**Background**

A large toy company sells science kits under several names and reopens its supply terms every year. It wants an eight-legged spider robot kit that children of eight and over build at home, run on a table and take apart again. Its packers sort by kind of part, so a part that repeats should fit every place where it is used.

**Goals**

- 100,000 kits a year.
- Walks on a level table at 60 mm/s or more, and lifts each foot at least 10 mm.
- The child can choose between two step lengths without extra parts.
- The child can see how motion passes from the motor to the feet.
- It can be picked up while running, clear of the legs.
- The child builds it and changes its cell by hand, without tools, screws or glue. No push exceeds 50 N.

**Constraints**

- Power comes from one AA cell, 1.5 V, 13.5 to 14.5 mm in diameter and 49.2 to 50.5 mm long, sold separately. Average draw when walking is 0.75 W.
- Within 200 mm long, 125 mm wide and 100 mm high at any moment of the walk, with either step.
- At most 150 g with the cell.
- No left-hand and right-hand versions among the parts that the child handles.
- If the legs are held, switch and wiring must stay within their ratings.
- Indoor use. EN 71 and EN 62115 apply, and metals must be free of lead.

The maker is a general toy factory with plastic and rubber moulding, stamping, die casting, turning, wire forming, sewing, printing, soldering and hand assembly. Outside suppliers cover tooling, plating, electronics, packaging and standard parts.

# The design

**What one AA cell has to lift**

I plan for 133 g with the cell, which is 1.3 N. Several feet share it, but a leg must also bear all of it. The hardest case is a blocked leg with the motor stalled.

One 130-size motor weighs 17 g. A motor for each leg would make 136 g of the allowed 150 g, so one motor drives everything. It gives 0.6 mN m at its rated load and 2 mN m at stall, and runs free at 11,000 rpm.

**Eight feet from one shaft**

The simplest leg carries its foot round in a circle. A 24 mm step then needs a 12 mm crank, and the body drops and rises 12 mm at every step. A Jansen leg walks flatter but has six links besides the crank. The Klann linkage has four, which saves 16 pieces over eight legs.

With a 5.5 mm crank the Klann leg steps about 24 mm, and the body rises 4.8 mm. The foot lifts about 13 mm. A second knee hole, 21 mm from the hip instead of 27, lengthens the step to about 36 mm and still lifts the foot by 12 mm.

Each crank gear carries one leg on either face, with the pins opposed. Four gears therefore serve eight legs, and four feet stand while four swing.

**From 11,000 rpm to a walk**

The body's steepest rise is about 7 mm per radian of crank: 1.3 N × 7 mm = 9 mN m, or 7 mN m at the cross shaft, which turns 1.25 times as fast. With pivot friction I estimate 17 mN m at most, and brief peaks of 39 with the long step. Both are still to be tested.

At 70 % efficiency, 17 mN m needs a ratio of at least 17 / (0.6 × 0.7) = 40. For 60 mm/s the cranks must make 75 turns a minute and the shaft 94, so at 7,700 rpm under load the ratio may not pass 82. I choose 48.

The inner peg heads leave 23 to 29 mm between them. The motor is 38 mm long with its shaft, so it lies lengthwise and the drive must turn a corner. A worm would do that, but at perhaps 45 % efficiency it needs a ratio of 17 / (0.6 × 0.45) = 63, which costs a quarter of the speed. A crown gear does it with ordinary teeth: 9 into 24, 8 into 32 and 8 into 36, all module 0.5. The shaft gets 20 mN m rated and 67 at stall.

Nylon and acetal alternate along the train, so unlike plastics rub. The two intermediate gears run on bought 1.5 × 14 mm steel pins. In the gearbox, the output gear's hub is the bearing of the cross shaft, a nickel-plated mild steel hexagon 2.5 mm across flats.

**Two cases that walk in step**

In each case a 16-tooth gear on the hexagon drives two 20-tooth crank gears, module 1. The links lie on both faces of a crank gear, so an axle through it would be in their way. Instead a 16.6 mm ring on each face runs in a 16.9 mm window of each plate.

A gear set one tooth out spoils the gait. The centre gear has two arrows for this, and a jig with four round prongs and one hexagon holds the three gears in phase while they are laid in a plate.

If one leg is blocked at stall, its crank gear gets 67 × 1.25 = 84 mN m, and its pin 84 / 5.5 = 15 N at right angles to the crank. The pin's 3.4 mm shank sees 15 × 1.7 / 3.9 = 7 MPa, or perhaps 14 at its sharp step; ABS yields at about 40. Near a dead centre the force can be higher, so that case is to be worked out and tested.

**Pivots that a child can close**

A leg has six pivots. Loose pegs everywhere would make 48. Four of the six are instead moulded studs with two lugs, which pass a keyed hole and lock when the link is turned. The crank makes full turns and would unlock such a stud, and the last link of a loop cannot be turned to lock it. Those two places take pegs, 16 in all. The crank pin is long and stepped and the pivot peg short and 5 mm thick, so they are easy to tell apart.

Pegs and dowels crush three small ribs in a clearance bore. That evens out the scatter between moulds, which a plain tight fit would pass on to the child's fingers. A dowel goes in with about 10 N and a peg with at most 22 N. How well crushed ribs grip after rebuilding is to be tested.

**Deck, cell and hoop**

Under the deck, the cell could be changed only with the robot on its back and fingers among the legs. I put it on top in an open cradle. Two sprung lips hold it, and scallops in the walls reach below its axis so that finger and thumb can lift it. The gearbox hangs below, on two pins and a snap-on strap.

A hoop stands over the middle, with 26.8 mm between its bar and the largest cell. The hips swing up to 47.5 mm above the cross shaft and the bar's underside is at 54.8, so it clears them by 7 mm. On a hoop 10 mm lower it would lie 2.7 mm below their tops. A brace below ties the feet of the two cases together.

**One loop of wire**

The circuit is cell, slide switch and motor, with three leads of 0.2 mm². The motor is bought with a thermal cut-out in its cap, between one solder tag and its brush. No lead crosses a moving joint. Stall current is 1.9 A, against 2 A for the switch and 3 A for the leads and the cut-out. A conical spring presses the cell with 4.5 to 6.5 N over the range of cell lengths.

**Moulds for 3.2 million links**

At this volume all plastic pieces are injection moulded. The frame and cases are tinted clear ABS, so the gears show. The leg is alike on both faces and serves all eight places. One side plate serves all four, because its two dowels meet the two sockets of its twin. Core pins rise through small windows and form the undersides of the lugs, which saves slides. The small gears have their teeth wholly in one mould half, so no parting line crosses a flank.

The shaft is sawn from drawn hexagon and staked at the output gear. The two terminals are coiled from 0.7 mm spring wire.

**Build and take apart**

The factory presses the pinion onto the motor and the output gear onto the shaft, closes the gearbox and solders the leads. Switch, gearbox, strap and terminals then go onto the body. Each case is closed over its timed gears, and its legs are twisted and pegged on. Both cases are pushed onto shaft and posts with their arrows level and outer crank pins inward. Brace, cell and hoop follow. To change the step, the child pulls a leg's two pegs and twists the arm into the other knee hole; for the inner legs, the case must first come off the body.

**Against the brief**

- Volume: every plastic piece is moulded; cavities and assembly hours for 100,000 kits are still to be worked out.
- Speed: I count on 130 rpm at the shaft, below the 7,700 / 48 = 160 that a full 1.5 V gives at rated load. That is 104 crank turns of 48 mm a minute, or 83 mm/s; to be tested.
- Foot lift: 13 mm, or 12 with the long step, against 10; met.
- Two step lengths: 24 and 36 mm, from two knee holes; met.
- Visible drive: clear gearbox, tinted clear cases, open links; met.
- Lifting by the hoop: there is room for one finger, and the bar stands 7 mm clear above the hips, but they still swing on either side of it; to be tested with children's hands, and guards added if fingers touch them.
- Hand assembly: the only aid is the timing jig, which comes with the kit; the company must say whether it counts as a tool. Closing a case takes the hardest push, four dowels at 10 N, so 40 N of the allowed 50; met by calculation, to be tested with children.
- Cell change without a tool: finger and thumb reach the scallops between the legs; to be tested with children.
- Cell sizes and 1.5 V: the cradle's 14.6 mm takes 14.5, its lips catch 13.5 by 0.35 a side, and the spring spans the lengths; met.
- 0.75 W: this allows 0.5 A on average, but a steady 17 mN m would draw 0.6; the average load is to be worked out, and the draw to be tested.
- Size: at most about 171 × 109 × 97 mm, with the long step, within 200 × 125 × 100; met.
- Mass: 133 g of 150; met.
- No handed parts: each kind fits both sides; met.
- Held legs: the leads have ample margin, but an estimated 1.9 A is close to the switch's 2 A; to be tested with fresh cells, and a higher-rated switch chosen if they exceed it. The motor's heating and the links' strength near a dead centre are to be tested. There is no fuse or clutch, and with the switch as the only stop a blocked motor left on would go on making 1.5 V × 1.9 A = 2.9 W of heat. The cut-out therefore lies against the motor's steel can. It opens at 72 °C, while ABS softens at about 90, and closes again by itself as the motor cools. Whether it opens in time, and stays closed on a long walk, is to be tested. One side of the can lies bare beyond the gearbox lid, and steel near 72 °C could burn a finger; how hot it gets to the touch is to be tested too. The lid must be extended to cover it, which isn't in the model yet.
- EN 71 and EN 62115: to be tested. The shaft is specified free of lead; suppliers of all other metals, plating and solder included, have still to confirm the same.

Three more weak spots stay open. The long step briefly asks for twice the motor's rated torque, so its heating there must be worked out. The plastic pivots start with about 0.2 mm of play and will wear; their life is to be tested. The bare ABS feet may slip on a polished table and need rubber toes, not yet drawn.

design.py (build123d, millimetres) builds the pieces and their assembly, and ends with product, the parts list, where each made piece names the folder of its shop programs. Its other words: bodies: what moves as one, the first standing still; joins: how the copies of a body hold; joints: a tree, each at 0 in the pose drawn; holds_by: the pair that keeps a setting, or hand, or load; stops: copies that meet at the end of a range; loops: pins that close a linkage; couples: gears, screws, belts and cables; cables: drawn only; order: each copy with the way it comes from, and how far; show: about six seconds of the product at work; beside: lies by the product; yearly: how many are made in a year; spec: the ratings, loads, sizes and flows of such a product; drives: what moves each axis; balances: it walks, flies, swims or balances. Part 1 of 2:

FILE: design.py
"""Eight-legged spider robot kit: one motor, a 48:1 gearbox and eight Klann legs on two gear cases."""

import math

from build123d import *


# Heights count from the cross shaft. x runs toward the motor, y along the cross shaft.
DRAFT, FIT_DRAFT = 1, 0.6  # on walls, case teeth and pilots; on journals, studs and dowel sockets
PLAY = 0.2  # running clearance, on a diameter or between two faces
BORE_TIGHT, CRUSH = 0.03, 0.2  # interference of a gear's bore on its steel shaft, and of the ribs in it

# Every peg, post and dowel is a plain pin that crushes three 60 degree ribs in a clearance bore. A rib bears 5 N a mm, so at a
# friction of 0.3 a dowel goes home with 10 N and a peg with 22
PIN_PLAY, PIN_CRUSH, GRIP, LEAD_IN = 0.1, 0.16, 2.8, 0.3

# Klann linkage
CRANK_X, CRANK_THROW = 18, 5.5
UPPER_PIVOT, LOWER_PIVOT = (16, 16), (34, -10)
UPPER_LENGTH, LOWER_LENGTH = 29.5, 18
ELBOW_AT, ARM_LENGTH = 18.5, 40
KNEE_AT, NEAR_KNEE, FOOT = 27, (21, 0.8), (65.5, -19.5)

# Links and their twist-lock studs
HUB_T, WEB_T, EDGE_R = 3, 1.8, 0.5
HUB_D, BOSS_D, KNEE_BOSS_D, EYE_D = 8.4, 8, 6.8, 9.2
STUD_D, LUG_W, LUG_REACH, LUG_T, DIMPLE_D = 3.6, 1.6, 2.8, 1.6, 1.4
STUD_NECK = HUB_T + 2 * PLAY
KNEE_KEY, PIVOT_KEY = 45, 110  # angles at which the lugs pass their slots, well outside the working swing
UPPER_W, ARM_W, LOWER_W, LOWER_T, LOWER_PANEL = 10.4, 7, 6.2, 2.4, (7.4, 4, 0.4)
EJECTOR_DEPTH, ARM_EJECTOR, UPPER_EJECTOR = 0.1, (3, 6.5), (2, 5.2, 2.5)  # diameter, then the place along and across from a pivot
HIP_R, TOE_R = 4.4, 1.4
LEG_RIB = [(2.7, 2.8), (2.7, 2.8), (2.7, 2.8), (2.6, 2.8), (2.4, 2.8), (2, 2.7), (1.4, 2.4)]  # width and thickness, hip to toe
LEG_BACK = [(10, 5.1), (27, 3.7), (45, -2.8), (58, -11.5)]
LEG_BELLY = [(12, -3.5), (27, -4.1), (43, -8.3), (56, -14.5)]
LEG_SPINE = [(12, 0.9), (KNEE_AT, -0.2), (44, -5.6), (57, -13)]

# Gear cases; depths count from a case's mid-plane
CASE_Y, PLATE_IN, PLATE_OUT = 33, 3, 5
PLATE_FOOT, PLATE_FLANK, PLATE_HORN, PLATE_SADDLE = (40.5, -16), (31, 9), (17, 23), (0, 18.4)
PLATE_FOOT_R, PLATE_HORN_R, RIM_W, POCKET_DEPTH = 5, 3, 1.6, 0.7
POST, NOTCH = (8, 13.5), (8.3, -13.4)
PAD_TOP = 5.6
INNER_LAYER = PAD_TOP + PLAY + HUB_T / 2
OUTER_LAYER = INNER_LAYER + HUB_T + PLAY
SOCKET_TOP = INNER_LAYER + HUB_T / 2
SOCKET_D, PEG_BOSS_D, VENT_D = 7, 7.4, 1.8
SPACER_D, DOWEL_D, DOWEL_LENGTH = 6.4, 3.8, 3  # between the plates
CASE_MODULE, CRANK_TEETH, CENTRE_TEETH, CASE_GEAR_W, GEAR_WEB = 1, 20, 16, 5.4, 1.6
RING_D, RING_WALL, RING_TOP, CENTRE_HUB_D, CENTRE_RING_D, CENTRE_DISH_D = 16.6, 1.1, 5.3, 6, 8.6, 11
CRANK_BOSS_D, SPARE_HOLE_AT, SPARE_HOLE_D, SPARE_BOSS_D, SPARE_BOSS_TOP, CRANK_BORE_D = 5.6, 4, 3, 5, 4.4, 2.6
ARROW_W = 3  # the centre gear's two timing arrows

# Crank pins and pivot pegs
FLANGE_D, FLANGE_T, COLLAR_D, COLLAR_H, COLLAR_WALL = 9, 1.2, 7.6, 2, 1
TAB_W, TAB_T, TAB_TOP, TAB_R = 7, 2, 9.4, 2.5
CRANK_JOURNAL_D, CRANK_PIN_D, CRANK_PIN_NOSE = 5, 3.4, (2.6, 3)  # the crank pin is long and stepped
PEG_D, PEG_DEPTH, PEG_CORE_D = 5, 4.6, 2.4  # the pivot peg is short and thick; it, not the plate's boss, carries the rocker's eye

# Timing jig
JIG_BAR_D, JIG_OVERHANG, JIG_PRONG_D, JIG_PRONG, JIG_TAB = 3.4, 3.5, 3.1, 6, (20, 8, 1.8)

# Body
DECK_TOP, DECK_T = POST[1], 2
DECK_UNDER = DECK_TOP - DECK_T
TAIL_X, TAIL_HALF, TAIL_R, WAIST_X, NOSE_X = -49, 14, 5, -20, 56
DECK_EDGE = [(0, 15.5), (20, 16.4), (36, 14.5), (47, 10), (53.5, 5)]
DECK_EJECTOR_D, DECK_EJECTOR_X, DECK_EJECTOR_Y = 3.6, (-33, -14.5, 31.5), 11.4
CRADLE_FROM, CRADLE_TO, CRADLE_HALF, CRADLE_WALL, CRADLE_TOP, CRADLE_HEAD = -32, 25.4, 7.3, 1.7, 24, 28
# The lips stand on tongues that are slit free of wall and gusset. They give 0.35 to the thinnest cell and 0.85 to the thickest
LIP_X, LIP_LENGTH, LIP_REACH, LIP_UNDER, LIP_TOP, LIP_WINDOW, LIP_SLIT = -3.1, 6, 6.4, 23.9, 25.2, 2, 1
SCALLOP_X, SCALLOP_R, SCALLOP_Z = -22, 8.5, 17.5  # finger and thumb reach below the cell's axis here, to lift its plus end
CELL_STOP_X, CELL_STOP_REACH, RIB_T = 21.5, 5.6, 1.4  # inside the cradle
POST_D, POST_FROM, POST_PIN, GUSSET_TOP = 4.5, 9.6, 3.6, 22
HOOP_Y, HOOP_TOP_Y, HOOP_TOP, HOOP_JOG, HOOP_D, HOOP_BEND, HOOP_PIN_D = 12.3, 10, 56.5, (27, 36), 3.4, 4.5, 3.4
HOOP_BOSS_D, HOOP_SEAT, HOOP_COLLAR_D, HOOP_COLLAR_H = 5.6, 15.5, 4.6, 1.4
STRAP_X, STRAP_W, STRAP_Y, STRAP_T, STRAP_R, STRAP_JOG, BARB, BARB_H = 24.5, 8, 10.4, 2, 1, (-1, 2.5), 0.9, 3  # under the deck
SWITCH_X, SWITCH_PANEL, SWITCH_FENCE_T, SWITCH_FENCE_H = -43, (9, 24, 0.6), 1.2, 2.6
HOOK_W, HOOK_BARB, HOOK_NOSE = 5, 0.4, 1.4  # the knob's slot is as wide as the switch, to mould its two hooks
LEAD_D, LEAD_HOLE_D, RED_HOLE, BLACK_HOLE, LEAD_NOTCH = 1.2, 2.2, (-36.2, -8), (35, 11.8), 25  # the black lead is laid in through a slanting notch
BRACE_D, BRACE_BAR, BRACE_T, BRACE_CROSS_Y, BRACE_END_Y, BRACE_BEAD_D, NOTCH_D, NOTCH_CATCH = 3, 3, 2.6, 25, 39.5, 4, 3.1, 0.3

# Gearbox
BOX_FROM, MOTOR_X, BOX_HALF_W, BOX_HALF_H, BOX_WALL, BOX_R = -12, 34, 9, DECK_UNDER, 1.5, 3
COLLAR_R, COLLAR_TO, TRAY_FROM = 11.3, 42, 3
STRAP_FLOOR = -BOX_HALF_H - PLAY  # so that the barbs always latch
BOX_PINS, BOX_PIN_D, BOX_BOSS_D = [(x, z) for x in (-8.8, 29) for z in (-8.4, 8.4)], 2.2, 4.4
BOX_WINDOW, SHAFT_BOSS_D, SHAFT_BOSS_TOP, SHAFT_HOLE_D = (-3, 20, 3.5), 6.2, 11.5, 3.7
EAR_X, EAR_Y, EAR_TIP, EAR_ROOT_W, EAR_TIP_W, EAR_Z, EAR_T, EAR_PIN_D, EAR_SEAT_D = 9.5, 11.2, 14.2, 12, 7, 7, 2, 3.2, 4.2
BOX_MODULE, SHIFT, SMALL_DEPTH = 0.5, 0.5, 1.35
PINION_TEETH, CROWN_TEETH, SMALL_TEETH, MIDDLE_TEETH, OUTPUT_TEETH = 9, 24, 8, 32, 36
TAKE_UP, AXLE_PLAY = 0.1, 0.15  # the teeth push the gears apart through their bearings' play, so the axles stand that much closer
MIDDLE_X = BOX_MODULE * (SMALL_TEETH + OUTPUT_TEETH) / 2 - TAKE_UP
CROWN_X = MIDDLE_X + BOX_MODULE * (SMALL_TEETH + MIDDLE_TEETH) / 2 - TAKE_UP
PINION_SHIFT, PINION_TIP_R, SMALL_TIP_R, PINION_W, PINION_HUB = 0.4, 2.85, 2.6, 6, (3.6, 1.9)
CROWN_BACK, CROWN_ROOT, CROWN_TIP, CROWN_IN, CROWN_OUT = -4.2, -3, -2, 5.9, 7
MIDDLE_FACE, OUTPUT_FACE, GEAR_HALF, GEAR_HUB_D, WHEEL_RIM, WHEEL_WEB = (1, 3.5), (-3.6, -0.8), 4.5, 3.1, 1.2, 1.3
OUTPUT_HUB_D, OUTPUT_HUB_HALF, BORE_LEAD, AXLE_D, AXLE_LENGTH = 4.6, 6, 0.2, 1.5, 14
GATE_AT = 3.2  # from the axis: crown and middle gear are gated outside their axles' bosses, where the scar runs free
SHAFT_AF, SHAFT_LENGTH, SHAFT_CHAMFER = 2.5, 80, 0.4  # hexagon
STAKE_W, STAKE_H, STAKE_T, STAKE_DENT = 0.8, 0.35, 0.4, 1.2  # lugs at both ends of the output gear
RATIO = CROWN_TEETH / PINION_TEETH * MIDDLE_TEETH / SMALL_TEETH * OUTPUT_TEETH / SMALL_TEETH

# Bought units: 130-size motor, AA cell (IEC LR6), slide switch with the SS-12F15's flange
MOTOR_D, MOTOR_FLATS, MOTOR_LENGTH, MOTOR_CAP, MOTOR_SHAFT_D, MOTOR_SHAFT = 20.1, 15.1, 25, 4.8, 2, 10
MOTOR_NOSE, MOTOR_TAIL, MOTOR_BLOCK, MOTOR_NOTCH, MOTOR_TAG_Z = (6.15, 1.7), (10, 2.3), (8.5, 1.4), 2, 3
MOTOR_CUT_OUT = (5, 1.2, 7)  # the thermal cut-out's housing on the can's flat: width, thickness and reach from the cap
TRAY_END = MOTOR_X + MOTOR_LENGTH + PLAY / 2 + BOX_WALL
CELL_D, CELL_LENGTH, CELL_NUB, CELL_GRAMS = 14.3, 49.5, (5.1, 1.2), 23
CELL_Z = DECK_TOP + CELL_D / 2
SWITCH_BODY, SWITCH_FLANGE, SWITCH_HOLES, SWITCH_HOLE_D = (5.7, 11, 5), (19.5, 0.5), 15, 2.2
KNOB, KNOB_H, SWITCH_THROW, SWITCH_TAG_PITCH, SWITCH_TAG = 3, 5, 3, 3, 2.5

# Wire terminals: ("bend", degrees, radius, pitch), ("turn", degrees) or ("feed", length)
# A terminal's neck lies in an open slot, and its base turn is squeezed between two cheeks with 5 N
WIRE_D, NECK_R, BASE_R, BASE_SQUEEZE, CHEEK_T = 0.7, 1.7, 4.8, 0.4, 1.3
LEAD_EYE = [("turn", 90), ("bend", 90, 1.5, 0), ("feed", 1.5), ("bend", 300, 2.2, 0.9)]
# The spring gives 1.5 N/mm: 4.5 N on a cell of 49.2, 6.5 N on one of 50.5. It is drawn at its free length, into the cell
SPRING_PITCH, SPRING_RADII = 2.2, [1.6, 2, 2.4, 2.8, 3.2, 3.6, 4, 4.4, BASE_R]
SPRING_WIRE = [("bend", 180, r, SPRING_PITCH) for r in SPRING_RADII] + [("bend", 90, BASE_R, 0), ("bend", 180, (BASE_R + NECK_R) / 2, 0), ("bend", 1350, NECK_R, 0.8)] + LEAD_EYE
CONTACT_WIRE = [("bend", 180, BASE_R, 0), ("bend", 90, BASE_R, 0), ("bend", 180, 3.7, 0), ("bend", 180, 2.15, 0), ("bend", 1170, NECK_R, 0.8)] + LEAD_EYE
SPRING_START = (SPRING_RADII[0], 0, SPRING_PITCH * len(SPRING_RADII) / 2)
CONTACT_START = (BASE_R, 0, 0)
WIRE_HEADING, WIRE_TOWARD = (0, -1, 0), (-1, 0, 0)

BASE = (Align.CENTER, Align.CENTER, Align.MIN)
SIDES = (-1, 1)


def polar(radius, angle):
    return radius * math.cos(angle), radius * math.sin(angle)


def both_sides(point):
    return [(side * point[0], point[1]) for side in (-1, 1)]


def lean(height, angle=DRAFT):
    """How far a drafted wall leans over this height."""
    return height * math.tan(math.radians(angle))


def drafted(diameter, height, angle=DRAFT):
    """Foot radius, top radius and height of a boss with draft."""
    return diameter / 2, diameter / 2 - lean(height, angle), height


def crush_rib(pin, depth):
    """One rib on +y of a socket: it rises from the wall under the lead-in, and follows the pin's draft."""
    crest = (pin - PIN_CRUSH) / 2
    with BuildPart() as rib:
        for z, radius in ((LEAD_IN, pin / 2 + PIN_PLAY), (2 * LEAD_IN, crest), (depth, crest)):
            with BuildSketch(Plane.XY.offset(-z)):
                with Locations((0, radius - lean(z, FIT_DRAFT) + LEAD_IN)):
                    RegularPolygon(LEAD_IN, 3, rotation=-90)
        loft(ruled=True)
    return rib.part


def socket(pin, depth):
    """What the socket for this pin takes away below z = 0: a lead-in and a drafted bore, less three crush ribs."""
    r = (pin + PIN_PLAY) / 2
    with BuildPart() as bore:
        with BuildSketch(Plane.XZ):
            Polygon((0, -depth), (r - lean(depth, FIT_DRAFT), -depth), (r - lean(LEAD_IN, FIT_DRAFT), -LEAD_IN), (r + LEAD_IN, 0), (0, 0), align=None)
        revolve(axis=Axis.Z)
        with PolarLocations(0, 3):
            add(crush_rib(pin, depth), mode=Mode.SUBTRACT)
    return bore.part


def push_pin(diameter, length):
    """Drafted pin up from z = 0, with a lead-in."""
    with BuildPart() as pin:
        Cone(*drafted(diameter, length, FIT_DRAFT), align=BASE)
        chamfer(pin.edges().group_by(Axis.Z)[-1], LEAD_IN)
    return pin.part


def ribbed_bore(section, shaft, ribs):
    """A bore's section with V ribs that a shaft of this size crushes; the first rib is on +y."""
    with BuildSketch() as bore:
        add(section)
        with PolarLocations((shaft - CRUSH) / 2 + LEAD_IN, ribs, start_angle=90):
            RegularPolygon(LEAD_IN, 4, mode=Mode.SUBTRACT)
    return bore.sketch


def core_hole(diameter, depth):
    """What a drafted core pin takes away below z = 0."""
    with BuildPart() as bore:
        Cone(*drafted(diameter, depth), align=BASE, rotation=(180, 0, 0))
    return bore.part


def half_tooth(module, teeth, shift, radius):
    """Half the angle that a 20 degree involute tooth spans at this radius."""
    rack = math.radians(20)
    roll = math.acos(min(1, module * teeth / 2 * math.cos(rack) / radius))
    return (math.pi / 2 + 2 * shift * math.tan(rack)) / teeth + math.tan(rack) - rack - math.tan(roll) + roll


def gear_outline(module, teeth, shift=0, tip=None, gap_first=False, depth=1.25):
    """Involute spur gear with a tooth, or a gap, on +x. Roots are round, depth modules down; each tooth is 0.12 module thin, for backlash."""
    pitch = module * teeth / 2
    root, tip = pitch + module * (shift - depth), tip or pitch + module * (1 + shift)
    foot = max(pitch * math.cos(math.radians(20)), root + 0.45 * module)
    radii = (root + 0.25 * module, foot, (foot + tip) / 2, tip)
    halves = [half_tooth(module, teeth, shift, r) - 0.06 * module / pitch for r in radii]
    up, down = ([polar(r, side * h) for r, h in zip(radii, halves)] for side in (-1, 1))
    with BuildLine() as tooth:
        Line(up[0], up[1])
        ThreePointArc(*up[1:])
        Line(up[3], down[3])
        ThreePointArc(*down[:0:-1])
        Line(down[1], down[0])
        ThreePointArc(down[0], polar(root, math.pi / teeth), polar(radii[0], 2 * math.pi / teeth - halves[0]))
    with BuildSketch() as outline:
        make_face([edge.rotate(Axis.Z, (k + gap_first / 2) * 360 / teeth) for k in range(teeth) for edge in tooth.edges()])
    return outline.sketch


def keyhole():
    """A stud's bearing, with two slots along x that let its lugs through."""
    with BuildSketch() as hole:
        Circle((STUD_D + PLAY) / 2)
        SlotOverall(2 * (LUG_REACH + PLAY), LUG_W + 2 * PLAY)
    return hole.sketch


def lug_windows():
    """The two openings under a stud's lugs, through which the mould forms their undersides."""
    inner, outer = math.sqrt(STUD_D**2 - LUG_W**2) / 2 - 0.1, LUG_REACH + 0.05
    depth = STUD_NECK + HUB_T
    with BuildPart() as windows:
        with BuildSketch(Plane.XY.offset(-HUB_T)):
            with Locations(*both_sides(((inner + outer) / 2, 0))):
                Rectangle(outer - inner + 2 * lean(depth, FIT_DRAFT), LUG_W + 0.1 + 2 * lean(depth, FIT_DRAFT))
        extrude(amount=depth, taper=FIT_DRAFT)
    return windows.part


def stud():
    """Twist-lock stud on z = 0, lugs along x."""
    with BuildPart() as part:
        with BuildSketch(Plane.XY.offset(STUD_NECK)):
            SlotOverall(2 * LUG_REACH, LUG_W)
        extrude(amount=LUG_T - LEAD_IN, taper=3 * DRAFT)
        Cone(*drafted(STUD_D, STUD_NECK + LUG_T, FIT_DRAFT), align=BASE)
        chamfer(part.faces().sort_by(Axis.Z)[-1].edges(), 0.2)
        with Locations((0, 0, STUD_NECK + LUG_T)):
            add(core_hole(DIMPLE_D, LUG_T), mode=Mode.SUBTRACT)
    return part.part


def rounded_slab(outline, thickness, radius=EDGE_R):
    """A flat piece about z = 0 with both rims rounded."""
    with BuildPart() as slab:
        extrude(outline, thickness / 2, both=True, dir=(0, 0, 1))
        fillet(slab.faces().filter_by(Plane.XY).edges(), radius)
    return slab.part


def hub(diameter):
    with BuildSketch() as disc:
        Circle(diameter / 2)
    return rounded_slab(disc.sketch, HUB_T, 0.3)


def ejector_marks(diameter, places, under=-WEB_T / 2):
    """What the ejector pins leave in the underside of a web or of the deck."""
    with BuildPart() as marks:
        with Locations(*[(*at, under) for at in places]):
            Cylinder(diameter / 2, 2 * EJECTOR_DEPTH)
    return marks.part


def make_leg():
    """Hip at the origin, knee on +x. It is the same on both faces, so it serves all eight places."""
    toe = math.radians(-43)
    back_end, tip, belly_end = (Vector(FOOT) + Vector(polar(TOE_R, toe + a)) for a in (math.pi / 2, 0, -math.pi / 2))
    heading = Vector(polar(1, toe))
    with BuildSketch() as blade:
        with BuildLine():
            Spline((0, HIP_R), *LEG_BACK, back_end, tangents=[(1, 0), heading])
            ThreePointArc(back_end, tip, belly_end)
            Spline((0, -HIP_R), *LEG_BELLY, belly_end, tangents=[(1, 0), heading])
            ThreePointArc((0, -HIP_R), (-HIP_R, 0), (0, HIP_R))
        make_face()
    spine = Spline((0, 0), *LEG_SPINE, Vector(FOOT) - heading)
    with BuildPart() as rib:
        for k, (width, thickness) in enumerate(LEG_RIB):
            along = k / (len(LEG_RIB) - 1)
            with BuildSketch(Plane(spine @ along, x_dir=(0, 0, 1), z_dir=spine % along)):
                Ellipse(thickness / 2, width / 2)
        loft()
    with BuildPart() as leg:
        add(rounded_slab(blade.sketch, WEB_T, 0.6))
        with Locations((0, 0)):
            add(hub(BOSS_D))
        with Locations((KNEE_AT, 0), NEAR_KNEE):
            add(hub(KNEE_BOSS_D))
        add(rib.part)
        with BuildSketch():
            add(keyhole())
            with Locations((KNEE_AT, 0), NEAR_KNEE):
                add(keyhole(), rotation=-KNEE_KEY)
        extrude(amount=HUB_T, both=True, mode=Mode.SUBTRACT)
    return leg.part


def make_upper_rocker():
    """Case pivot at the origin, hip stud on +x."""
    end = HUB_D / 2
    flare = 2 * math.atan((UPPER_W / 2 - end) / (UPPER_LENGTH / 2))
    corner = polar(end, math.pi / 2 + flare)
    with BuildSketch() as web:
        with BuildLine():
            for side in (-1, 1):
                ThreePointArc((corner[0], side * corner[1]), (UPPER_LENGTH / 2, side * UPPER_W / 2), (UPPER_LENGTH - corner[0], side * corner[1]))
            ThreePointArc(corner, (-end, 0), (corner[0], -corner[1]))
            ThreePointArc((UPPER_LENGTH - corner[0], corner[1]), (UPPER_LENGTH + end, 0), (UPPER_LENGTH - corner[0], -corner[1]))
        make_face()
    with BuildPart() as rocker:
        add(rounded_slab(web.sketch, WEB_T, 0.3))
        mark, along, across = UPPER_EJECTOR
        add(ejector_marks(mark, [(x, y) for x in (along, UPPER_LENGTH - along) for y in (-across, across)]), mode=Mode.SUBTRACT)
        with Locations((0, 0), (UPPER_LENGTH, 0)):
            add(hub(BOSS_D))
        extrude(keyhole(), HUB_T, both=True, mode=Mode.SUBTRACT)
        with Locations((UPPER_LENGTH, 0, HUB_T / 2)):
            add(stud())
            add(lug_windows(), mode=Mode.SUBTRACT)
    return rocker.part


def link_web(length, width, thickness):
    with BuildSketch() as web:
        with Locations((length / 2, 0)):
            Rectangle(length, width)
    return rounded_slab(web.sketch, thickness, 0.3)


def eye_bore(journal):
    """A peg's bearing through a hub, with a lead-in at each face."""
    r, top = (journal + PLAY) / 2, HUB_T / 2
    with BuildPart() as bore:
        with BuildSketch(Plane.XZ):
            Polygon((0, -top), (r + LEAD_IN, -top), (r, LEAD_IN - top), (r, top - LEAD_IN), (r + LEAD_IN, top), (0, top), align=None)
        revolve(axis=Axis.Z)
    return bore.part


def make_connecting_arm():
    """Crank eye at the origin, elbow and knee studs on +x."""
    studs = [(ELBOW_AT, 0), (ARM_LENGTH, 0)]
    with BuildPart() as arm:
        add(link_web(ARM_LENGTH, ARM_W, WEB_T))
        mark, along = ARM_EJECTOR
        add(ejector_marks(mark, [(ELBOW_AT - along, 0), (ELBOW_AT + along, 0)]), mode=Mode.SUBTRACT)
        add(hub(EYE_D))
        with Locations(*studs):
            add(hub(BOSS_D))
        add(eye_bore(CRANK_JOURNAL_D), mode=Mode.SUBTRACT)
        with Locations(*[(*at, HUB_T / 2) for at in studs]):
            add(stud())
            add(lug_windows(), mode=Mode.SUBTRACT)
    return arm.part


def make_lower_rocker():
    """Peg eye at the origin, keyed elbow hole on +x."""
    with BuildPart() as rocker:
        add(link_web(LOWER_LENGTH, LOWER_W, LOWER_T))
        with BuildSketch(Plane.XY.offset(LOWER_T / 2), Plane.XY.offset(LOWER_PANEL[2] - LOWER_T / 2)):
            with Locations((LOWER_LENGTH / 2, 0)):
                RectangleRounded(*LOWER_PANEL[:2], EDGE_R)
        extrude(amount=-LOWER_PANEL[2], mode=Mode.SUBTRACT)
        add(hub(EYE_D))
        with Locations((LOWER_LENGTH, 0)):
            add(hub(HUB_D))
        add(eye_bore(PEG_D), mode=Mode.SUBTRACT)
        with BuildSketch():
            with Locations((LOWER_LENGTH, 0)):
                add(keyhole())
        extrude(amount=HUB_T, both=True, mode=Mode.SUBTRACT)
    return rocker.part


def peg_head():
    """Flange on z = 0, with a collar and finger tab above."""
    collar_top, cup = FLANGE_T + COLLAR_H, COLLAR_D / 2 - COLLAR_WALL
    with BuildPart() as head:
        with BuildSketch(Plane.XZ):
            Polygon((0, 0), (FLANGE_D / 2, 0), (FLANGE_D / 2, FLANGE_T - LEAD_IN), (FLANGE_D / 2 - LEAD_IN, FLANGE_T),
                    (COLLAR_D / 2, FLANGE_T), (COLLAR_D / 2 - 0.1, collar_top), (cup, collar_top), (cup - 0.1, FLANGE_T), (0, FLANGE_T), align=None)
        revolve(axis=Axis.Z)
        add(finger_tab())
    return head.part


def finger_tab():
    with BuildPart() as tab:
        with BuildSketch(Plane.XY.offset(FLANGE_T)):
            Rectangle(TAB_W, TAB_T)
        extrude(amount=TAB_TOP - FLANGE_T, taper=DRAFT)
        fillet(tab.edges().group_by(Axis.Z)[-1].filter_by(Axis.Y), TAB_R)
        fillet([edge for edge in tab.edges() if abs(edge.center().Y) > 0.1 and edge.center().Z > FLANGE_T + 0.1], EDGE_R)
    return tab.part


def make_crank_pin():
    """The journal's shoulder stops on the gear. The shank is gripped as far as the gear's middle, and its nose finds the socket."""
    (nose_d, nose), grip_end = CRANK_PIN_NOSE, STUD_NECK + PAD_TOP
    with BuildPart() as pin:
        add(peg_head())
        with BuildSketch(Plane.XZ):
            Polygon((0, -grip_end - nose), (nose_d / 2, -grip_end - nose), (CRANK_PIN_D / 2 - lean(PAD_TOP, FIT_DRAFT), -grip_end), (CRANK_PIN_D / 2, -STUD_NECK),
                    (CRANK_JOURNAL_D / 2 - lean(STUD_NECK, FIT_DRAFT), -STUD_NECK), (CRANK_JOURNAL_D / 2, 0), (0, 0), align=None)
        revolve(axis=Axis.Z)
    return pin.part


def make_pivot_peg():
    """It stops on its socket's floor, which leaves the rocker its end play. It is too thick for a crank socket."""
    length = STUD_NECK + PEG_DEPTH
    with BuildPart() as peg:
        add(peg_head())
        add(push_pin(PEG_D, length), rotation=(180, 0, 0))
        with Locations(Location((0, 0, -length), (180, 0, 0))):
            add(core_hole(PEG_CORE_D, length - FLANGE_T), mode=Mode.SUBTRACT)
    return peg.part


def plate_outline(inset=0):
    corners = zip((PLATE_FOOT, PLATE_FLANK, PLATE_HORN, PLATE_SADDLE), ((1.1, -1), (0.8, 0.6), (0.2, 1.1), (0, 1)))
    (foot_l, foot_r), (flank_l, flank_r), (horn_l, horn_r), (saddle, _) = (both_sides((x - inset * u, z - inset * v)) for (x, z), (u, v) in corners)
    with BuildSketch() as outline:
        with BuildLine():
            Line(foot_l, foot_r)
            ThreePointArc(foot_r, flank_r, horn_r)
            ThreePointArc(horn_r, saddle, horn_l)
            ThreePointArc(horn_l, flank_l, foot_l)
        make_face()
        fillet(outline.vertices().group_by(Axis.Y)[0], PLATE_FOOT_R)
        fillet(outline.vertices().group_by(Axis.Y)[-1], PLATE_HORN_R)
    return outline.sketch


def plate_pockets():
    """The sunk fields between a plate's rim, window rings, pads and ribs."""
    with BuildSketch() as fields:
        add(plate_outline(RIM_W))
        for places, radius in ((both_sides((CRANK_X, 0)), RING_D / 2 + 2), ([(0, 0)], CENTRE_RING_D / 2 + EDGE_R), (both_sides(POST), SOCKET_D / 2 + RIM_W),
                               (both_sides(UPPER_PIVOT), HUB_D / 2 + 2.5), (both_sides(LOWER_PIVOT), PEG_BOSS_D / 2 + 2), (both_sides(NOTCH), BRACE_D / 2 + RIM_W)):
            with Locations(*places):
                Circle(radius, mode=Mode.SUBTRACT)
        Rectangle(2 * CRANK_X, RIM_W, mode=Mode.SUBTRACT)
        for side in (-1, 1):
            for x, z in (NOTCH, POST, LOWER_PIVOT):
                with Locations((side * (x + CRANK_X) / 2, z / 2)):
                    Rectangle(math.hypot(x - CRANK_X, z), RIM_W, rotation=math.degrees(math.atan2(z, side * (x - CRANK_X))), mode=Mode.SUBTRACT)
    return [face for face in fields.faces() if face.area > 10]


def pivot_studs():
    """Where a plate's two upper pivots stand, each turned to its key angle."""
    return [Location((side * UPPER_PIVOT[0], UPPER_PIVOT[1], 0), side * PIVOT_KEY) for side in (-1, 1)]


def make_side_plate():
    """z = 0 is the case's mid-plane. Two dowels meet two sockets of the same plate turned face to face."""
    (post_socket, post_dowel), (foot_dowel, foot_socket) = ([Location((*at, 0), (180, 0, 0)) for at in both_sides(place)] for place in (POST, LOWER_PIVOT))
    spacers = both_sides(POST) + both_sides(LOWER_PIVOT)
    with BuildPart() as plate:
        with Locations((0, 0, (PLATE_IN + PLATE_OUT) / 2)):
            add(rounded_slab(plate_outline(), PLATE_OUT - PLATE_IN))
        for field in plate_pockets():
            extrude(field.moved(Pos(Z=PLATE_OUT)), POCKET_DEPTH, dir=(0, 0, -1), mode=Mode.SUBTRACT)
        for place, diameter in ((POST, SOCKET_D), (LOWER_PIVOT, PEG_BOSS_D)):
            with Locations(*[(*at, PLATE_OUT) for at in both_sides(place)]):
                Cone(*drafted(diameter, SOCKET_TOP - PLATE_OUT), align=BASE)
        with Locations(*[(*at, PLATE_OUT) for at in both_sides(UPPER_PIVOT)]):
            Cylinder(BOSS_D / 2, PAD_TOP - PLATE_OUT, align=BASE)
        with Locations((0, 0, PLATE_OUT)):
            Cylinder(CENTRE_RING_D / 2, PAD_TOP - PLATE_OUT, align=BASE)
        with Locations(*[(*at, PLATE_IN) for at in spacers]):
            Cone(*drafted(SPACER_D, PLATE_IN), align=BASE, rotation=(180, 0, 0))
        with Locations(post_dowel, foot_dowel):
            add(push_pin(DOWEL_D, DOWEL_LENGTH))
        # Gear windows, centre bearing, and brace notches with a lip on the inner side and room on the outer for the prong to spring past it
        with BuildSketch():
            with Locations(*both_sides((CRANK_X, 0))):
                Circle(RING_D / 2 + PLAY * 0.75)
            Circle((CENTRE_HUB_D + PLAY) / 2)
            with Locations(*both_sides(NOTCH)):
                Circle(NOTCH_D / 2)
            with Locations(*both_sides((NOTCH[0] + NOTCH_CATCH + (NOTCH_D - BRACE_D) / 2, NOTCH[1]))):
                Circle(NOTCH_D / 2)
                Rectangle(NOTCH_D, 2 * BRACE_D, align=(Align.CENTER, Align.MAX))
            with Locations(*both_sides((NOTCH[0], PLATE_FOOT[1]))):
                Rectangle(BRACE_D, BRACE_D, rotation=45)
        extrude(amount=PAD_TOP, mode=Mode.SUBTRACT)
        # Sockets for the body's posts, the pegs and the other plate's dowels
        with Locations(*[(*at, SOCKET_TOP) for at in both_sides(POST)]):
            add(socket(DOWEL_D, POST_PIN + PLAY), mode=Mode.SUBTRACT)
        with Locations(*[(*at, SOCKET_TOP) for at in both_sides(LOWER_PIVOT)]):
            add(socket(PEG_D - 2 * lean(STUD_NECK, FIT_DRAFT), PEG_DEPTH), mode=Mode.SUBTRACT)
        with Locations(*[(*at, PLATE_OUT + PLAY) for at in spacers]):
            add(core_hole(VENT_D, PLATE_OUT - 1), mode=Mode.SUBTRACT)
        with Locations(post_socket, foot_socket):
            add(socket(DOWEL_D, DOWEL_LENGTH + PLAY), mode=Mode.SUBTRACT)
        with Locations(*[Pos(Z=PAD_TOP) * at for at in pivot_studs()]):
            add(stud())
            add(lug_windows(), mode=Mode.SUBTRACT)
    return plate.part


def make_crank_gear():
    """Runs by its two rings in the plates' windows; the crank sockets lie on x, each in line with a tooth. Both faces are alike."""
    sockets, spares = both_sides((CRANK_THROW, 0)), [(0, side * SPARE_HOLE_AT) for side in (-1, 1)]
    with BuildPart() as gear:
        extrude(gear_outline(CASE_MODULE, CRANK_TEETH), CASE_GEAR_W / 2, taper=DRAFT)
        with Locations((0, 0, CASE_GEAR_W / 2)):
            Cone(*drafted(RING_D, RING_TOP - CASE_GEAR_W / 2), align=BASE)
        with Locations((0, 0, RING_TOP)):
            add(core_hole(RING_D - 2 * RING_WALL, RING_TOP - GEAR_WEB / 2), mode=Mode.SUBTRACT)
        with BuildSketch():
            Rectangle(2 * CRANK_THROW, SPARE_HOLE_D)
            Rectangle(SPARE_HOLE_D, RING_D - 2 * RING_WALL)
        extrude(amount=SPARE_BOSS_TOP - 1, taper=DRAFT)
        for places, diameter, top in ((sockets, CRANK_BOSS_D, PAD_TOP), (spares, SPARE_BOSS_D, SPARE_BOSS_TOP), ([(0, 0)], CRANK_BORE_D + 2, PLATE_OUT)):
            with Locations(*places):
                Cone(*drafted(diameter, top), align=BASE)
        with Locations(*[(*at, PAD_TOP) for at in sockets]):
            add(socket(CRANK_PIN_D, PAD_TOP), mode=Mode.SUBTRACT)
        with Locations(*[(*at, PAD_TOP) for at in spares]):
            add(core_hole(SPARE_HOLE_D, PAD_TOP), mode=Mode.SUBTRACT)
        with Locations((0, 0, PAD_TOP)):
            add(core_hole(CRANK_BORE_D, PAD_TOP), mode=Mode.SUBTRACT)
        mirror(about=Plane.XY)
    return gear.part


def hexagon(across_flats):
    with BuildSketch() as section:
        RegularPolygon(across_flats / 2, 6, major_radius=False)
    return section.sketch


def make_centre_gear():
    """Its hubs run in the plates; the hexagon bore slides onto the cross shaft and keeps the timing.

    Two arrows lie on the hexagon's corners and point at tooth gaps. The case is timed when each points at a crank socket.
    """
    with BuildPart() as gear:
        extrude(gear_outline(CASE_MODULE, CENTRE_TEETH, gap_first=True), CASE_GEAR_W / 2, taper=DRAFT)
        with Locations((0, 0, CASE_GEAR_W / 2)):
            add(core_hole(CENTRE_DISH_D, (CASE_GEAR_W - GEAR_WEB) / 2), mode=Mode.SUBTRACT)
        with BuildSketch():
            for angle in (0, 90):
                Rectangle(CENTRE_DISH_D + 1, RIB_T, rotation=angle)
        extrude(amount=CASE_GEAR_W / 2 - EDGE_R, taper=DRAFT)
        with BuildSketch():
            tail, tip = CENTRE_HUB_D / 2 - EDGE_R, CENTRE_DISH_D / 2 + EDGE_R
            Polygon((tip, 0), (tail, ARROW_W / 2), (-tail, ARROW_W / 2), (-tip, 0), (-tail, -ARROW_W / 2), (tail, -ARROW_W / 2), align=None)
        extrude(amount=CASE_GEAR_W / 2 - PLAY / 2, taper=DRAFT)
        Cone(*drafted(CENTRE_HUB_D, PAD_TOP, FIT_DRAFT), align=BASE)
        chamfer(gear.edges().group_by(Axis.Z)[-1], LEAD_IN)
        extrude(hexagon(SHAFT_AF + PLAY / 2 + 2 * lean(PAD_TOP, FIT_DRAFT)).moved(Location((0, 0, PAD_TOP), (180, 0, 0))), PAD_TOP, taper=FIT_DRAFT, mode=Mode.SUBTRACT)
        mirror(about=Plane.XY)
    return gear.part


def make_timing_jig():
    """Holds a case's three gears in phase while they are laid in a plate, and is then withdrawn; drawn flat, prongs along +y.

    Four prongs enter the crank sockets. The fifth is a hexagon, on which the centre gear meshes only with its arrows in line.
    """
    sockets, reach = [end * CRANK_X + side * CRANK_THROW for end in SIDES for side in SIDES], JIG_BAR_D / 2 + JIG_PRONG
    with BuildSketch() as tab:
        with Locations((0, -JIG_TAB[1] / 2)):
            RectangleRounded(*JIG_TAB[:2], TAB_R)
    with BuildPart() as jig:
        Cylinder(JIG_BAR_D / 2, 2 * (max(sockets) + JIG_OVERHANG), rotation=(0, 90, 0))
        fillet(jig.edges().filter_by(GeomType.CIRCLE), 2 * EDGE_R)
        add(rounded_slab(tab.sketch, JIG_TAB[2]))
        with Locations(*[Location((x, 0, 0), (-90, 0, 0)) for x in sockets]):
            add(push_pin(JIG_PRONG_D, reach))
        extrude(hexagon(SHAFT_AF).moved(ALONG_SHAFT), reach - LEAD_IN)
        extrude(hexagon(SHAFT_AF).moved(ALONG_SHAFT * Pos(Z=reach - LEAD_IN)), LEAD_IN, taper=45)
    return jig.part


def deck_outline():
    with BuildSketch() as outline:
        with BuildLine():
            Polyline((WAIST_X, -TAIL_HALF), (TAIL_X, -TAIL_HALF), (TAIL_X, TAIL_HALF), (WAIST_X, TAIL_HALF))
            Spline((WAIST_X, TAIL_HALF), *DECK_EDGE, (NOSE_X, 0), *[(x, -y) for x, y in DECK_EDGE[::-1]], (WAIST_X, -TAIL_HALF), tangents=[(1, 0), (-1, 0)])
        make_face()
        fillet(outline.vertices().group_by(Axis.X)[0], TAIL_R)
    return outline.sketch


def lip_windows():
    """Openings up through the deck, by which the mould forms the undersides of the cell lips."""
    height = LIP_UNDER - DECK_UNDER
    with BuildPart() as windows:
        with BuildSketch(Plane.XY.offset(DECK_UNDER)):
            with Locations(*[(LIP_X, side * (CRADLE_HALF + EDGE_R - LIP_WINDOW / 2)) for side in (-1, 1)]):
                Rectangle(LIP_LENGTH + LIP_SLIT, LIP_WINDOW)
        extrude(amount=height, taper=DRAFT)
    return windows.part


def cradle():
    """The cell's four walls, with the high head wall, two finger scallops, and a slot and two cheeks for each terminal."""
    middle, length, wall = (CRADLE_FROM + CRADLE_TO) / 2, CRADLE_TO - CRADLE_FROM, CRADLE_WALL
    deck = Plane.XY.offset(DECK_TOP)
    with BuildPart() as part:
        with BuildSketch(deck):
            with Locations((middle, 0)):
                Rectangle(length + 2 * wall, 2 * (CRADLE_HALF + wall))
        extrude(amount=CRADLE_HEAD - DECK_TOP, taper=DRAFT)
        chamfer(part.edges().group_by(Axis.Z)[-1].filter_by(Axis.X), 2)
        with BuildSketch(deck):
            with Locations((middle, 0)):
                Rectangle(length, 2 * CRADLE_HALF)
        extrude(amount=CRADLE_HEAD - DECK_TOP, taper=-DRAFT, mode=Mode.SUBTRACT)
        with BuildSketch(Plane.XZ):
            step = CRADLE_TO + lean(CRADLE_TOP - DECK_TOP)
            Polygon((TAIL_X, CRADLE_TOP), (step, CRADLE_TOP), (step + 0.1, CRADLE_HEAD + 1), (TAIL_X, CRADLE_HEAD + 1), align=None)
        extrude(amount=TAIL_HALF, both=True, mode=Mode.SUBTRACT)
        with BuildSketch(Plane.XZ):
            with Locations((SCALLOP_X, SCALLOP_Z + SCALLOP_R)):
                Circle(SCALLOP_R)
        extrude(amount=TAIL_HALF, both=True, mode=Mode.SUBTRACT)
        with BuildSketch(Plane.YZ):
            seat = NECK_R + (WIRE_D + PIN_PLAY) / 2
            with Locations((0, CELL_Z)):
                Circle(seat)
            Polygon((-seat, CELL_Z), (seat, CELL_Z), (seat + 0.4, CRADLE_HEAD), (-seat - 0.4, CRADLE_HEAD), align=None)
        extrude(amount=-TAIL_X, both=True, mode=Mode.SUBTRACT)
        with BuildSketch(deck):
            cheek, back = BASE_R + (WIRE_D - BASE_SQUEEZE) / 2 - lean(CELL_Z - DECK_TOP), CRADLE_HALF + EDGE_R
            with Locations(*[(x, side * (cheek + back) / 2) for x in (CRADLE_FROM + CHEEK_T / 4, CRADLE_TO - CHEEK_T / 4) for side in SIDES]):
                Rectangle(1.5 * CHEEK_T, back - cheek)
        extrude(amount=CRADLE_TOP - DECK_TOP, taper=DRAFT)
    return part.part


def post():
    """One side post along +y, with its gusset; x = 0 is its axis."""
    shoulder = CASE_Y - SOCKET_TOP
    with BuildPart() as part:
        with BuildSketch(Plane.XY.offset(DECK_TOP)):
            with Locations((0, (CRADLE_HALF + 1 + shoulder) / 2)):
                Rectangle(RIB_T, shoulder - CRADLE_HALF - 1)
        extrude(amount=GUSSET_TOP - DECK_TOP, taper=DRAFT)
        with BuildSketch(Plane.YZ):
            Polygon((CRADLE_HALF + CRADLE_WALL, GUSSET_TOP), (shoulder, DECK_TOP + POST_D / 2 - 0.3), (shoulder, GUSSET_TOP), align=None)
        extrude(amount=RIB_T, both=True, mode=Mode.SUBTRACT)
        with BuildSketch(Plane.XY.offset(DECK_TOP)):
            Polygon((0, POST_FROM), (POST_D / 2, POST_FROM + 0.5), (POST_D / 2, shoulder), (0, shoulder), align=None)
        revolve(axis=Axis((0, 0, DECK_TOP), (0, 1, 0)))
        with Locations(Location((0, shoulder, DECK_TOP), (-90, 0, 0))):
            add(push_pin(DOWEL_D, POST_PIN))
    return part.part


def switch_panel():
    with BuildSketch(Plane.XY.offset(DECK_TOP)) as panel:
        with Locations((SWITCH_X, 0)):
            RectangleRounded(*SWITCH_PANEL[:2], 3)
    return panel.sketch


def knob_slot():
    """Opening for the switch's knob. Its steel goes on down and forms the faces of the hooks."""
    depth = DECK_T + SWITCH_BODY[2] + PLAY
    with BuildPart() as slot:
        with BuildSketch(Plane.XY.offset(DECK_TOP - depth)):
            with Locations((SWITCH_X, 0)):
                Rectangle(SWITCH_BODY[0] + PLAY, KNOB + SWITCH_THROW + 3 * PLAY)
        extrude(amount=depth, taper=-DRAFT)
    return slot.part


def switch_seat():
    """Under the deck: a fence and two pins locate the switch, and two hooks take a finger's push on the knob."""
    under, inner, ledge = Plane((SWITCH_X, 0, DECK_UNDER), x_dir=(1, 0, 0), z_dir=(0, 0, -1)), (SWITCH_BODY[0] + PLAY) / 2, SWITCH_BODY[2] + PLAY
    barb, back = SWITCH_BODY[0] / 2 - HOOK_BARB, inner + SWITCH_FENCE_T
    with BuildPart() as hook:
        with BuildSketch():
            Rectangle(2 * (back + lean(ledge)), HOOK_W)
        extrude(amount=ledge + HOOK_NOSE, taper=DRAFT)
        with BuildSketch(Plane.XZ):
            half = [(inner, 0), (inner, ledge), (barb, ledge), (barb, ledge + LEAD_IN), (inner + 0.2, ledge + HOOK_NOSE)]
            Polygon(*half, *[(-x, z) for x, z in half[::-1]], align=None)
        extrude(amount=HOOK_W, both=True, mode=Mode.SUBTRACT)
    with BuildPart() as seat:
        with BuildSketch(under):
            RectangleRounded(2 * back, SWITCH_FLANGE[0] + 2 * (SWITCH_FENCE_T + PLAY), SWITCH_FENCE_T)
            Rectangle(2 * inner, SWITCH_FLANGE[0] + 2 * PLAY, mode=Mode.SUBTRACT)
            Rectangle(2 * back, HOOK_W + 3, mode=Mode.SUBTRACT)
            with GridLocations(0, SWITCH_HOLES, 1, 2):
                Circle((SWITCH_HOLE_D - PLAY) / 2)
        extrude(amount=SWITCH_FENCE_H)
        with Locations(under):
            add(hook.part)
    return seat.part


def make_body():
    """Deck, cell cradle, posts and switch seat in one moulding; the cross shaft's middle is its origin."""
    top, under = Plane.XY.offset(DECK_TOP), Plane.XY.offset(DECK_UNDER)
    hoop_feet = [(0, side * HOOP_Y) for side in (-1, 1)]
    with BuildPart() as body:
        extrude(deck_outline().moved(Pos(Z=DECK_UNDER)), DECK_T, dir=(0, 0, 1))
        fillet(body.edges().group_by(Axis.Z)[0], EDGE_R)
        add(cradle())
        with Locations(*[Location((x, 0, 0), turn) for x in (-POST[0], POST[0]) for turn in (0, 180)]):
            add(post())
        # Cell stops, and the lips that the cell snaps under, each between two slits
        for side in (-1, 1):
            with BuildSketch(top):
                with Locations((CELL_STOP_X, side * (CELL_STOP_REACH + CRADLE_HALF + 1) / 2)):
                    Rectangle(RIB_T, CRADLE_HALF + 1 - CELL_STOP_REACH)
            extrude(amount=CRADLE_TOP - DECK_TOP, taper=DRAFT)
            with BuildSketch(Plane.YZ.offset(LIP_X)):
                back = CRADLE_HALF + CRADLE_WALL - 0.4
                Polygon(*[(side * y, z) for y, z in ((back, LIP_UNDER), (back, LIP_TOP), (CRADLE_HALF, LIP_TOP), (LIP_REACH, LIP_UNDER + 0.5), (LIP_REACH, LIP_UNDER))][::side], align=None)
            extrude(amount=(LIP_LENGTH + LIP_SLIT) / 2, both=True)
        with BuildSketch(top):
            with Locations((LIP_X, 0)):
                with GridLocations(LIP_LENGTH + LIP_SLIT, 0, 2, 1):
                    Rectangle(LIP_SLIT, 2 * (CRADLE_HALF + CRADLE_WALL))
        extrude(amount=LIP_TOP - DECK_TOP, taper=-DRAFT, mode=Mode.SUBTRACT)
        with Locations(*[(*at, DECK_TOP) for at in hoop_feet]):
            Cone(*drafted(HOOP_BOSS_D, HOOP_SEAT - DECK_TOP), align=BASE)
        # Underneath: pins for the gearbox's ears, and the switch's seat
        ears, ear_top = [(EAR_X, side * EAR_Y) for side in (-1, 1)], EAR_Z + EAR_T / 2
        with Locations(*[(*at, DECK_UNDER) for at in ears]):
            Cone(*drafted(EAR_SEAT_D, DECK_UNDER - ear_top), align=BASE, rotation=(180, 0, 0))
        with Locations(*[Location((*at, ear_top), (180, 0, 0)) for at in ears]):
            add(push_pin(EAR_PIN_D, GRIP))
        add(switch_seat())
        add(ejector_marks(DECK_EJECTOR_D, [(x, side * DECK_EJECTOR_Y) for x in DECK_EJECTOR_X for side in SIDES], DECK_UNDER), mode=Mode.SUBTRACT)
        # Openings
        extrude(switch_panel(), -SWITCH_PANEL[2], mode=Mode.SUBTRACT)
        add(lip_windows(), mode=Mode.SUBTRACT)
        add(knob_slot(), mode=Mode.SUBTRACT)
        with BuildSketch(under):
            with Locations(RED_HOLE, BLACK_HOLE):
                Circle(LEAD_HOLE_D / 2)
            with Locations(BLACK_HOLE):
                Rectangle(LEAD_D, TAIL_R, rotation=-LEAD_NOTCH, align=(Align.CENTER, Align.MIN))
            with Locations(*[(STRAP_X, side * (STRAP_Y + (STRAP_T - BARB) / 2)) for side in (-1, 1)]):
                Rectangle(STRAP_W + 2 * PLAY, STRAP_T + BARB + PLAY)
        extrude(amount=DECK_T, mode=Mode.SUBTRACT)
        with Locations(*[(*at, HOOP_SEAT) for at in hoop_feet]):
            add(socket(HOOP_PIN_D, HOOP_SEAT - DECK_UNDER), mode=Mode.SUBTRACT)
    return body.part


def make_hoop():
    """Carrying hoop, drawn flat: x across the body, y up."""
    collar_top = HOOP_SEAT + HOOP_COLLAR_H
    with BuildPart() as hoop:
        with BuildLine() as path:
            corners = [(HOOP_Y, HOOP_SEAT + 0.5), (HOOP_Y, HOOP_JOG[0]), (HOOP_TOP_Y, HOOP_JOG[1]), (HOOP_TOP_Y, HOOP_TOP)]
            FilletPolyline(*corners, *[(-x, y) for x, y in corners[::-1]], radius=HOOP_BEND)
        with BuildSketch(Plane((*corners[0], 0), x_dir=(1, 0, 0), z_dir=(0, 1, 0))):
            Circle(HOOP_D / 2)
        sweep(path=path.wire())
        for x in (-HOOP_Y, HOOP_Y):
            with BuildSketch():
                with Locations((x, 0)):
                    Polygon((0, HOOP_SEAT), (HOOP_COLLAR_D / 2, HOOP_SEAT), (HOOP_COLLAR_D / 2, collar_top - 0.4), (HOOP_COLLAR_D / 2 - 0.4, collar_top), (0, collar_top), align=None)
            revolve(axis=Axis((x, 0, 0), (0, 1, 0)))
            with Locations(Location((x, HOOP_SEAT, 0), (90, 0, 0))):
                add(push_pin(HOOP_PIN_D, HOOP_SEAT - DECK_UNDER))
    return hoop.part


def make_gearbox_strap():
    """U clip that holds the gearbox to the deck and its halves together, drawn flat: x across the body, y up.

    The legs lie on the gearbox's sides, then step out to let a lead by. A barb lets go when it is pressed in with 4 N.
    """
    hug, (jog_from, jog_to) = BOX_HALF_W + PIN_PLAY / 2, STRAP_JOG
    outer, low = STRAP_Y + STRAP_T, STRAP_FLOOR - STRAP_T
    half = [(hug, STRAP_FLOOR), (hug, jog_from), (STRAP_Y, jog_to), (STRAP_Y, DECK_TOP + BARB_H), (outer - 0.8, DECK_TOP + BARB_H), (outer + BARB, DECK_TOP + 0.4),
            (outer + BARB, DECK_TOP), (outer, DECK_TOP), (outer, jog_to - LEAD_IN), (hug + STRAP_T, jog_from - LEAD_IN), (hug + STRAP_T, low)]
    with BuildPart() as strap:
        with BuildSketch() as profile:
            Polygon(*half[::-1], *[(-x, y) for x, y in half], align=None)
            fillet(profile.vertices().group_by(Axis.Y)[1], STRAP_R)
            fillet(profile.vertices().group_by(Axis.Y)[0], STRAP_R + STRAP_T)
        extrude(amount=STRAP_W / 2, taper=DRAFT)
        mirror(about=Plane.XY)
    return strap.part


def make_brace():
    """Crossed strut under the gearbox. Each prong bends at its neck to pass the outer plate's lip; its beads sit between the plates, and its head keeps the outer one on."""
    x, r, bead = NOTCH[0], BRACE_D / 2, BRACE_BEAD_D / 2
    neck = r - NOTCH_CATCH
    with BuildSketch() as frame:
        for side in (-1, 1):
            with Locations((0, side * BRACE_CROSS_Y)):
                SlotCenterToCenter(2 * x, BRACE_BAR + 1)
            SlotCenterToCenter(2 * math.hypot(x, BRACE_CROSS_Y), BRACE_BAR, rotation=math.degrees(math.atan2(BRACE_CROSS_Y, side * x)))
        Rectangle(2 * BRACE_BAR, 2 * BRACE_BAR)
    near, far, head = CASE_Y - PLATE_IN + PLAY, CASE_Y + PLATE_IN - PLAY, CASE_Y + PLATE_OUT + PLAY
    with BuildPart() as prong:
        with BuildSketch():
            Polygon((0, BRACE_CROSS_Y), (neck, BRACE_CROSS_Y), (neck, near), (bead, near), (bead, near + 1), (r, near + 1.5), (r, far - 1.5), (bead, far - 1), (bead, far),
                    (r, far), (r, head), (bead, head), (bead, BRACE_END_Y - 0.6), (r - 0.3, BRACE_END_Y), (0, BRACE_END_Y), align=None)
        revolve(axis=Axis.Y)
    with BuildPart() as brace:
        extrude(frame.sketch, BRACE_T / 2, both=True, dir=(0, 0, 1))
        with Locations(*[Location((side * x, 0, 0), turn) for side in (-1, 1) for turn in (0, 180)]):
            add(prong.part)
    return brace.part


def gear_room(inset):
    """The gearbox's main block on z = 0, less a wall of this thickness."""
    with BuildPart() as block:
        with BuildSketch():
            with Locations(((BOX_FROM + MOTOR_X) / 2, 0)):
                RectangleRounded(MOTOR_X - BOX_FROM - 2 * inset, 2 * (BOX_HALF_H - inset), BOX_R - inset)
        extrude(amount=BOX_HALF_W - inset, taper=DRAFT)
        fillet(block.edges().group_by(Axis.Z)[-1], max(1.2 - inset, 0.4))
    return block.part


def motor_barrel(radius, flat, start, end):
    """Half of a round body with a flat, along x on z = 0; its ends have draft."""
    with BuildPart() as barrel:
        with BuildSketch(Plane.XZ):
            Polygon((start - lean(flat), 0), (end + lean(flat), 0), (end, flat), (start, flat), align=None)
        extrude(amount=radius + 1, both=True)
        with Locations(((start + end) / 2, 0, 0)):
            Cylinder(radius, end - start + 2, rotation=(0, 90, 0), mode=Mode.INTERSECT)
    return barrel.part


def shaft_hole():
    depth = SHAFT_BOSS_TOP - OUTPUT_HUB_HALF - PLAY
    return core_hole(SHAFT_HOLE_D + 2 * lean(depth), depth).moved(Pos(Z=SHAFT_BOSS_TOP))


def gear_window(up):
    """A half's share of the slot in the gearbox's underside, through which the gears are greased."""
    start, end, depth = BOX_WINDOW
    with BuildPart() as window:
        with BuildSketch(Plane.XZ.offset(up * BOX_HALF_H)) as slot:
            Polygon((start - lean(depth), 0), (end + lean(depth), 0), (end, depth), (start, depth), align=None)
            fillet(slot.vertices().group_by(Axis.Y)[-1], BOX_WALL)
        extrude(amount=2 * BOX_WALL, both=True)
    return window.part


def ear_socket(up):
    """The hole in an ear; its mouth faces the deck."""
    return socket(EAR_PIN_D, EAR_T).moved(Plane((EAR_X, up * (EAR_Z + EAR_T / 2), EAR_Y), x_dir=(1, 0, 0), z_dir=(0, up, 0)).location)

def gearbox_half(up, tray):
    """Joint face on z = 0. up: the side of y that the ear is on. tray: the half that runs on along the motor and has the pin holes."""
    motor_end, floor, boss_end = TRAY_END - BOX_WALL, BOX_HALF_W - BOX_WALL, GEAR_HALF + PLAY
    axles = [(MIDDLE_X, 0), (CROWN_X, 0)]
    with BuildPart() as half:
        add(gear_room(0))
        add(motor_barrel(COLLAR_R, BOX_HALF_W, MOTOR_X - BOX_WALL, TRAY_END if tray else COLLAR_TO))
        add(gear_room(BOX_WALL), mode=Mode.SUBTRACT)
        add(motor_barrel((MOTOR_D + PLAY / 2) / 2, (MOTOR_FLATS + PLAY / 2) / 2, MOTOR_X, motor_end), mode=Mode.SUBTRACT)
        with Locations((MOTOR_X, 0, 0)):
            Cylinder((MOTOR_NOSE[0] + PLAY / 2) / 2, 4 * BOX_WALL, rotation=(0, 90, 0), mode=Mode.SUBTRACT)
        if tray:
            with BuildSketch(Plane.XZ):
                Polygon((COLLAR_TO, 0), (2 * motor_end, 0), (2 * motor_end, TRAY_FROM), (COLLAR_TO + 1, TRAY_FROM), align=None)
            extrude(amount=BOX_HALF_H, both=True, mode=Mode.SUBTRACT)
            with Locations((motor_end, 0, 0)):
                Cylinder(MOTOR_TAIL[0] / 2 + PLAY, 4 * BOX_WALL, rotation=(0, 90, 0), mode=Mode.SUBTRACT)
        # Bearing bosses and corner bosses
        for places, diameter, end in ((axles, GEAR_HUB_D + 1, boss_end), ([(0, 0)], OUTPUT_HUB_D + 2.6, boss_end), (BOX_PINS, BOX_BOSS_D, 0)):
            with Locations(*[(*at, floor) for at in places]):
                Cone(*drafted(diameter, floor - end), align=BASE, rotation=(180, 0, 0))
        with BuildSketch():
            with Locations(*axles):
                Circle((AXLE_D + 0.04) / 2)
        extrude(amount=AXLE_LENGTH / 2 + PLAY / 2, mode=Mode.SUBTRACT)
        Cylinder((OUTPUT_HUB_D + PLAY) / 2, OUTPUT_HUB_HALF + PLAY, align=BASE, mode=Mode.SUBTRACT)
        with Locations((0, 0, BOX_HALF_W)):
            Cone(*drafted(SHAFT_BOSS_D, SHAFT_BOSS_TOP - BOX_HALF_W), align=BASE)
        add(shaft_hole(), mode=Mode.SUBTRACT)
        add(gear_window(up), mode=Mode.SUBTRACT)
        with Locations(*[(*at, BOX_HALF_W) for at in BOX_PINS]):
            add(core_hole(BOX_PIN_D, BOX_HALF_W - BOX_WALL - (GRIP if tray else 0)), mode=Mode.SUBTRACT)
        if tray:
            with Locations(*[Location((*at, 0), (180, 0, 0)) for at in BOX_PINS]):
                add(socket(BOX_PIN_D, GRIP + PLAY), mode=Mode.SUBTRACT)
        else:
            with Locations(*[Location((*at, 0), (180, 0, 0)) for at in BOX_PINS]):
                add(push_pin(BOX_PIN_D, GRIP))
        add(ear(up))
    return half.part


def ear(up):
    with BuildPart() as part:
        with BuildSketch(Plane.XY.offset(BOX_HALF_W)):
            with Locations((EAR_X, up * EAR_Z)):
                Rectangle(EAR_ROOT_W + 1, EAR_T)
        extrude(amount=EAR_TIP - BOX_HALF_W + 1, taper=DRAFT)
        with BuildSketch(Plane.XZ) as plan:
            Polygon((EAR_X - EAR_ROOT_W / 2, BOX_HALF_W), (EAR_X + EAR_ROOT_W / 2, BOX_HALF_W), (EAR_X + EAR_TIP_W / 2, EAR_TIP), (EAR_X - EAR_TIP_W / 2, EAR_TIP), align=None)
            fillet(plan.vertices().group_by(Axis.Y)[-1], 2.5)
        extrude(amount=BOX_HALF_H, both=True, mode=Mode.INTERSECT)
        add(ear_socket(up), mode=Mode.SUBTRACT)
    return part.part


def make_gearbox_case():
    return gearbox_half(1, True)


def make_gearbox_lid():
    return gearbox_half(-1, False)


def pinion_pilot():
    """Chamfer, clearance bore and ramp that lead the motor's shaft into the pinion."""
    r, mouth, ramp = (MOTOR_SHAFT_D + PIN_PLAY / 2) / 2, -PINION_HUB[1], 2 * LEAD_IN
    with BuildPart() as pilot:
        with BuildSketch(Plane.XZ):
            Polygon((0, mouth), (r + BORE_LEAD, mouth), (r, mouth + BORE_LEAD), (r, 0), (r - CRUSH, ramp), (0, ramp), align=None)
        revolve(axis=Axis.Z)
    return pilot.part


def make_motor_pinion():
    """Pressed on with a flat anvil until that meets the shaft's end. The hub pilots it, and keeps it in mesh should it ever slip toward the motor."""
    hub_d, hub_length = PINION_HUB
    with BuildSketch() as bore:
        Circle((MOTOR_SHAFT_D - BORE_TIGHT) / 2)
    with BuildPart() as pinion:
        extrude(gear_outline(BOX_MODULE, PINION_TEETH, PINION_SHIFT, PINION_TIP_R), PINION_W, dir=(0, 0, 1))
        Cylinder(hub_d / 2, hub_length, align=BASE, rotation=(180, 0, 0))
        extrude(ribbed_bore(bore.sketch, MOTOR_SHAFT_D, 3), PINION_W, dir=(0, 0, 1), mode=Mode.SUBTRACT)
        add(pinion_pilot(), mode=Mode.SUBTRACT)
    return pinion.part


def crown_tooth_section(radius):
    """Across a face tooth at this radius: the rack that rolls on the motor pinion there, less backlash."""
    rolling = radius * PINION_TEETH / CROWN_TEETH
    slope = math.tan(math.acos(BOX_MODULE * PINION_TEETH / 2 * math.cos(math.radians(20)) / rolling))
    half = math.pi * radius / CROWN_TEETH - rolling * half_tooth(BOX_MODULE, PINION_TEETH, PINION_SHIFT, rolling) - 0.05
    root, tip = (half - (z + rolling) * slope for z in (CROWN_ROOT, CROWN_TIP))
    with BuildSketch(Plane.YZ.offset(radius)) as section:
        Polygon((-root, CROWN_ROOT), (root, CROWN_ROOT), (tip, CROWN_TIP), (-tip, CROWN_TIP), align=None)
    return section.sketch
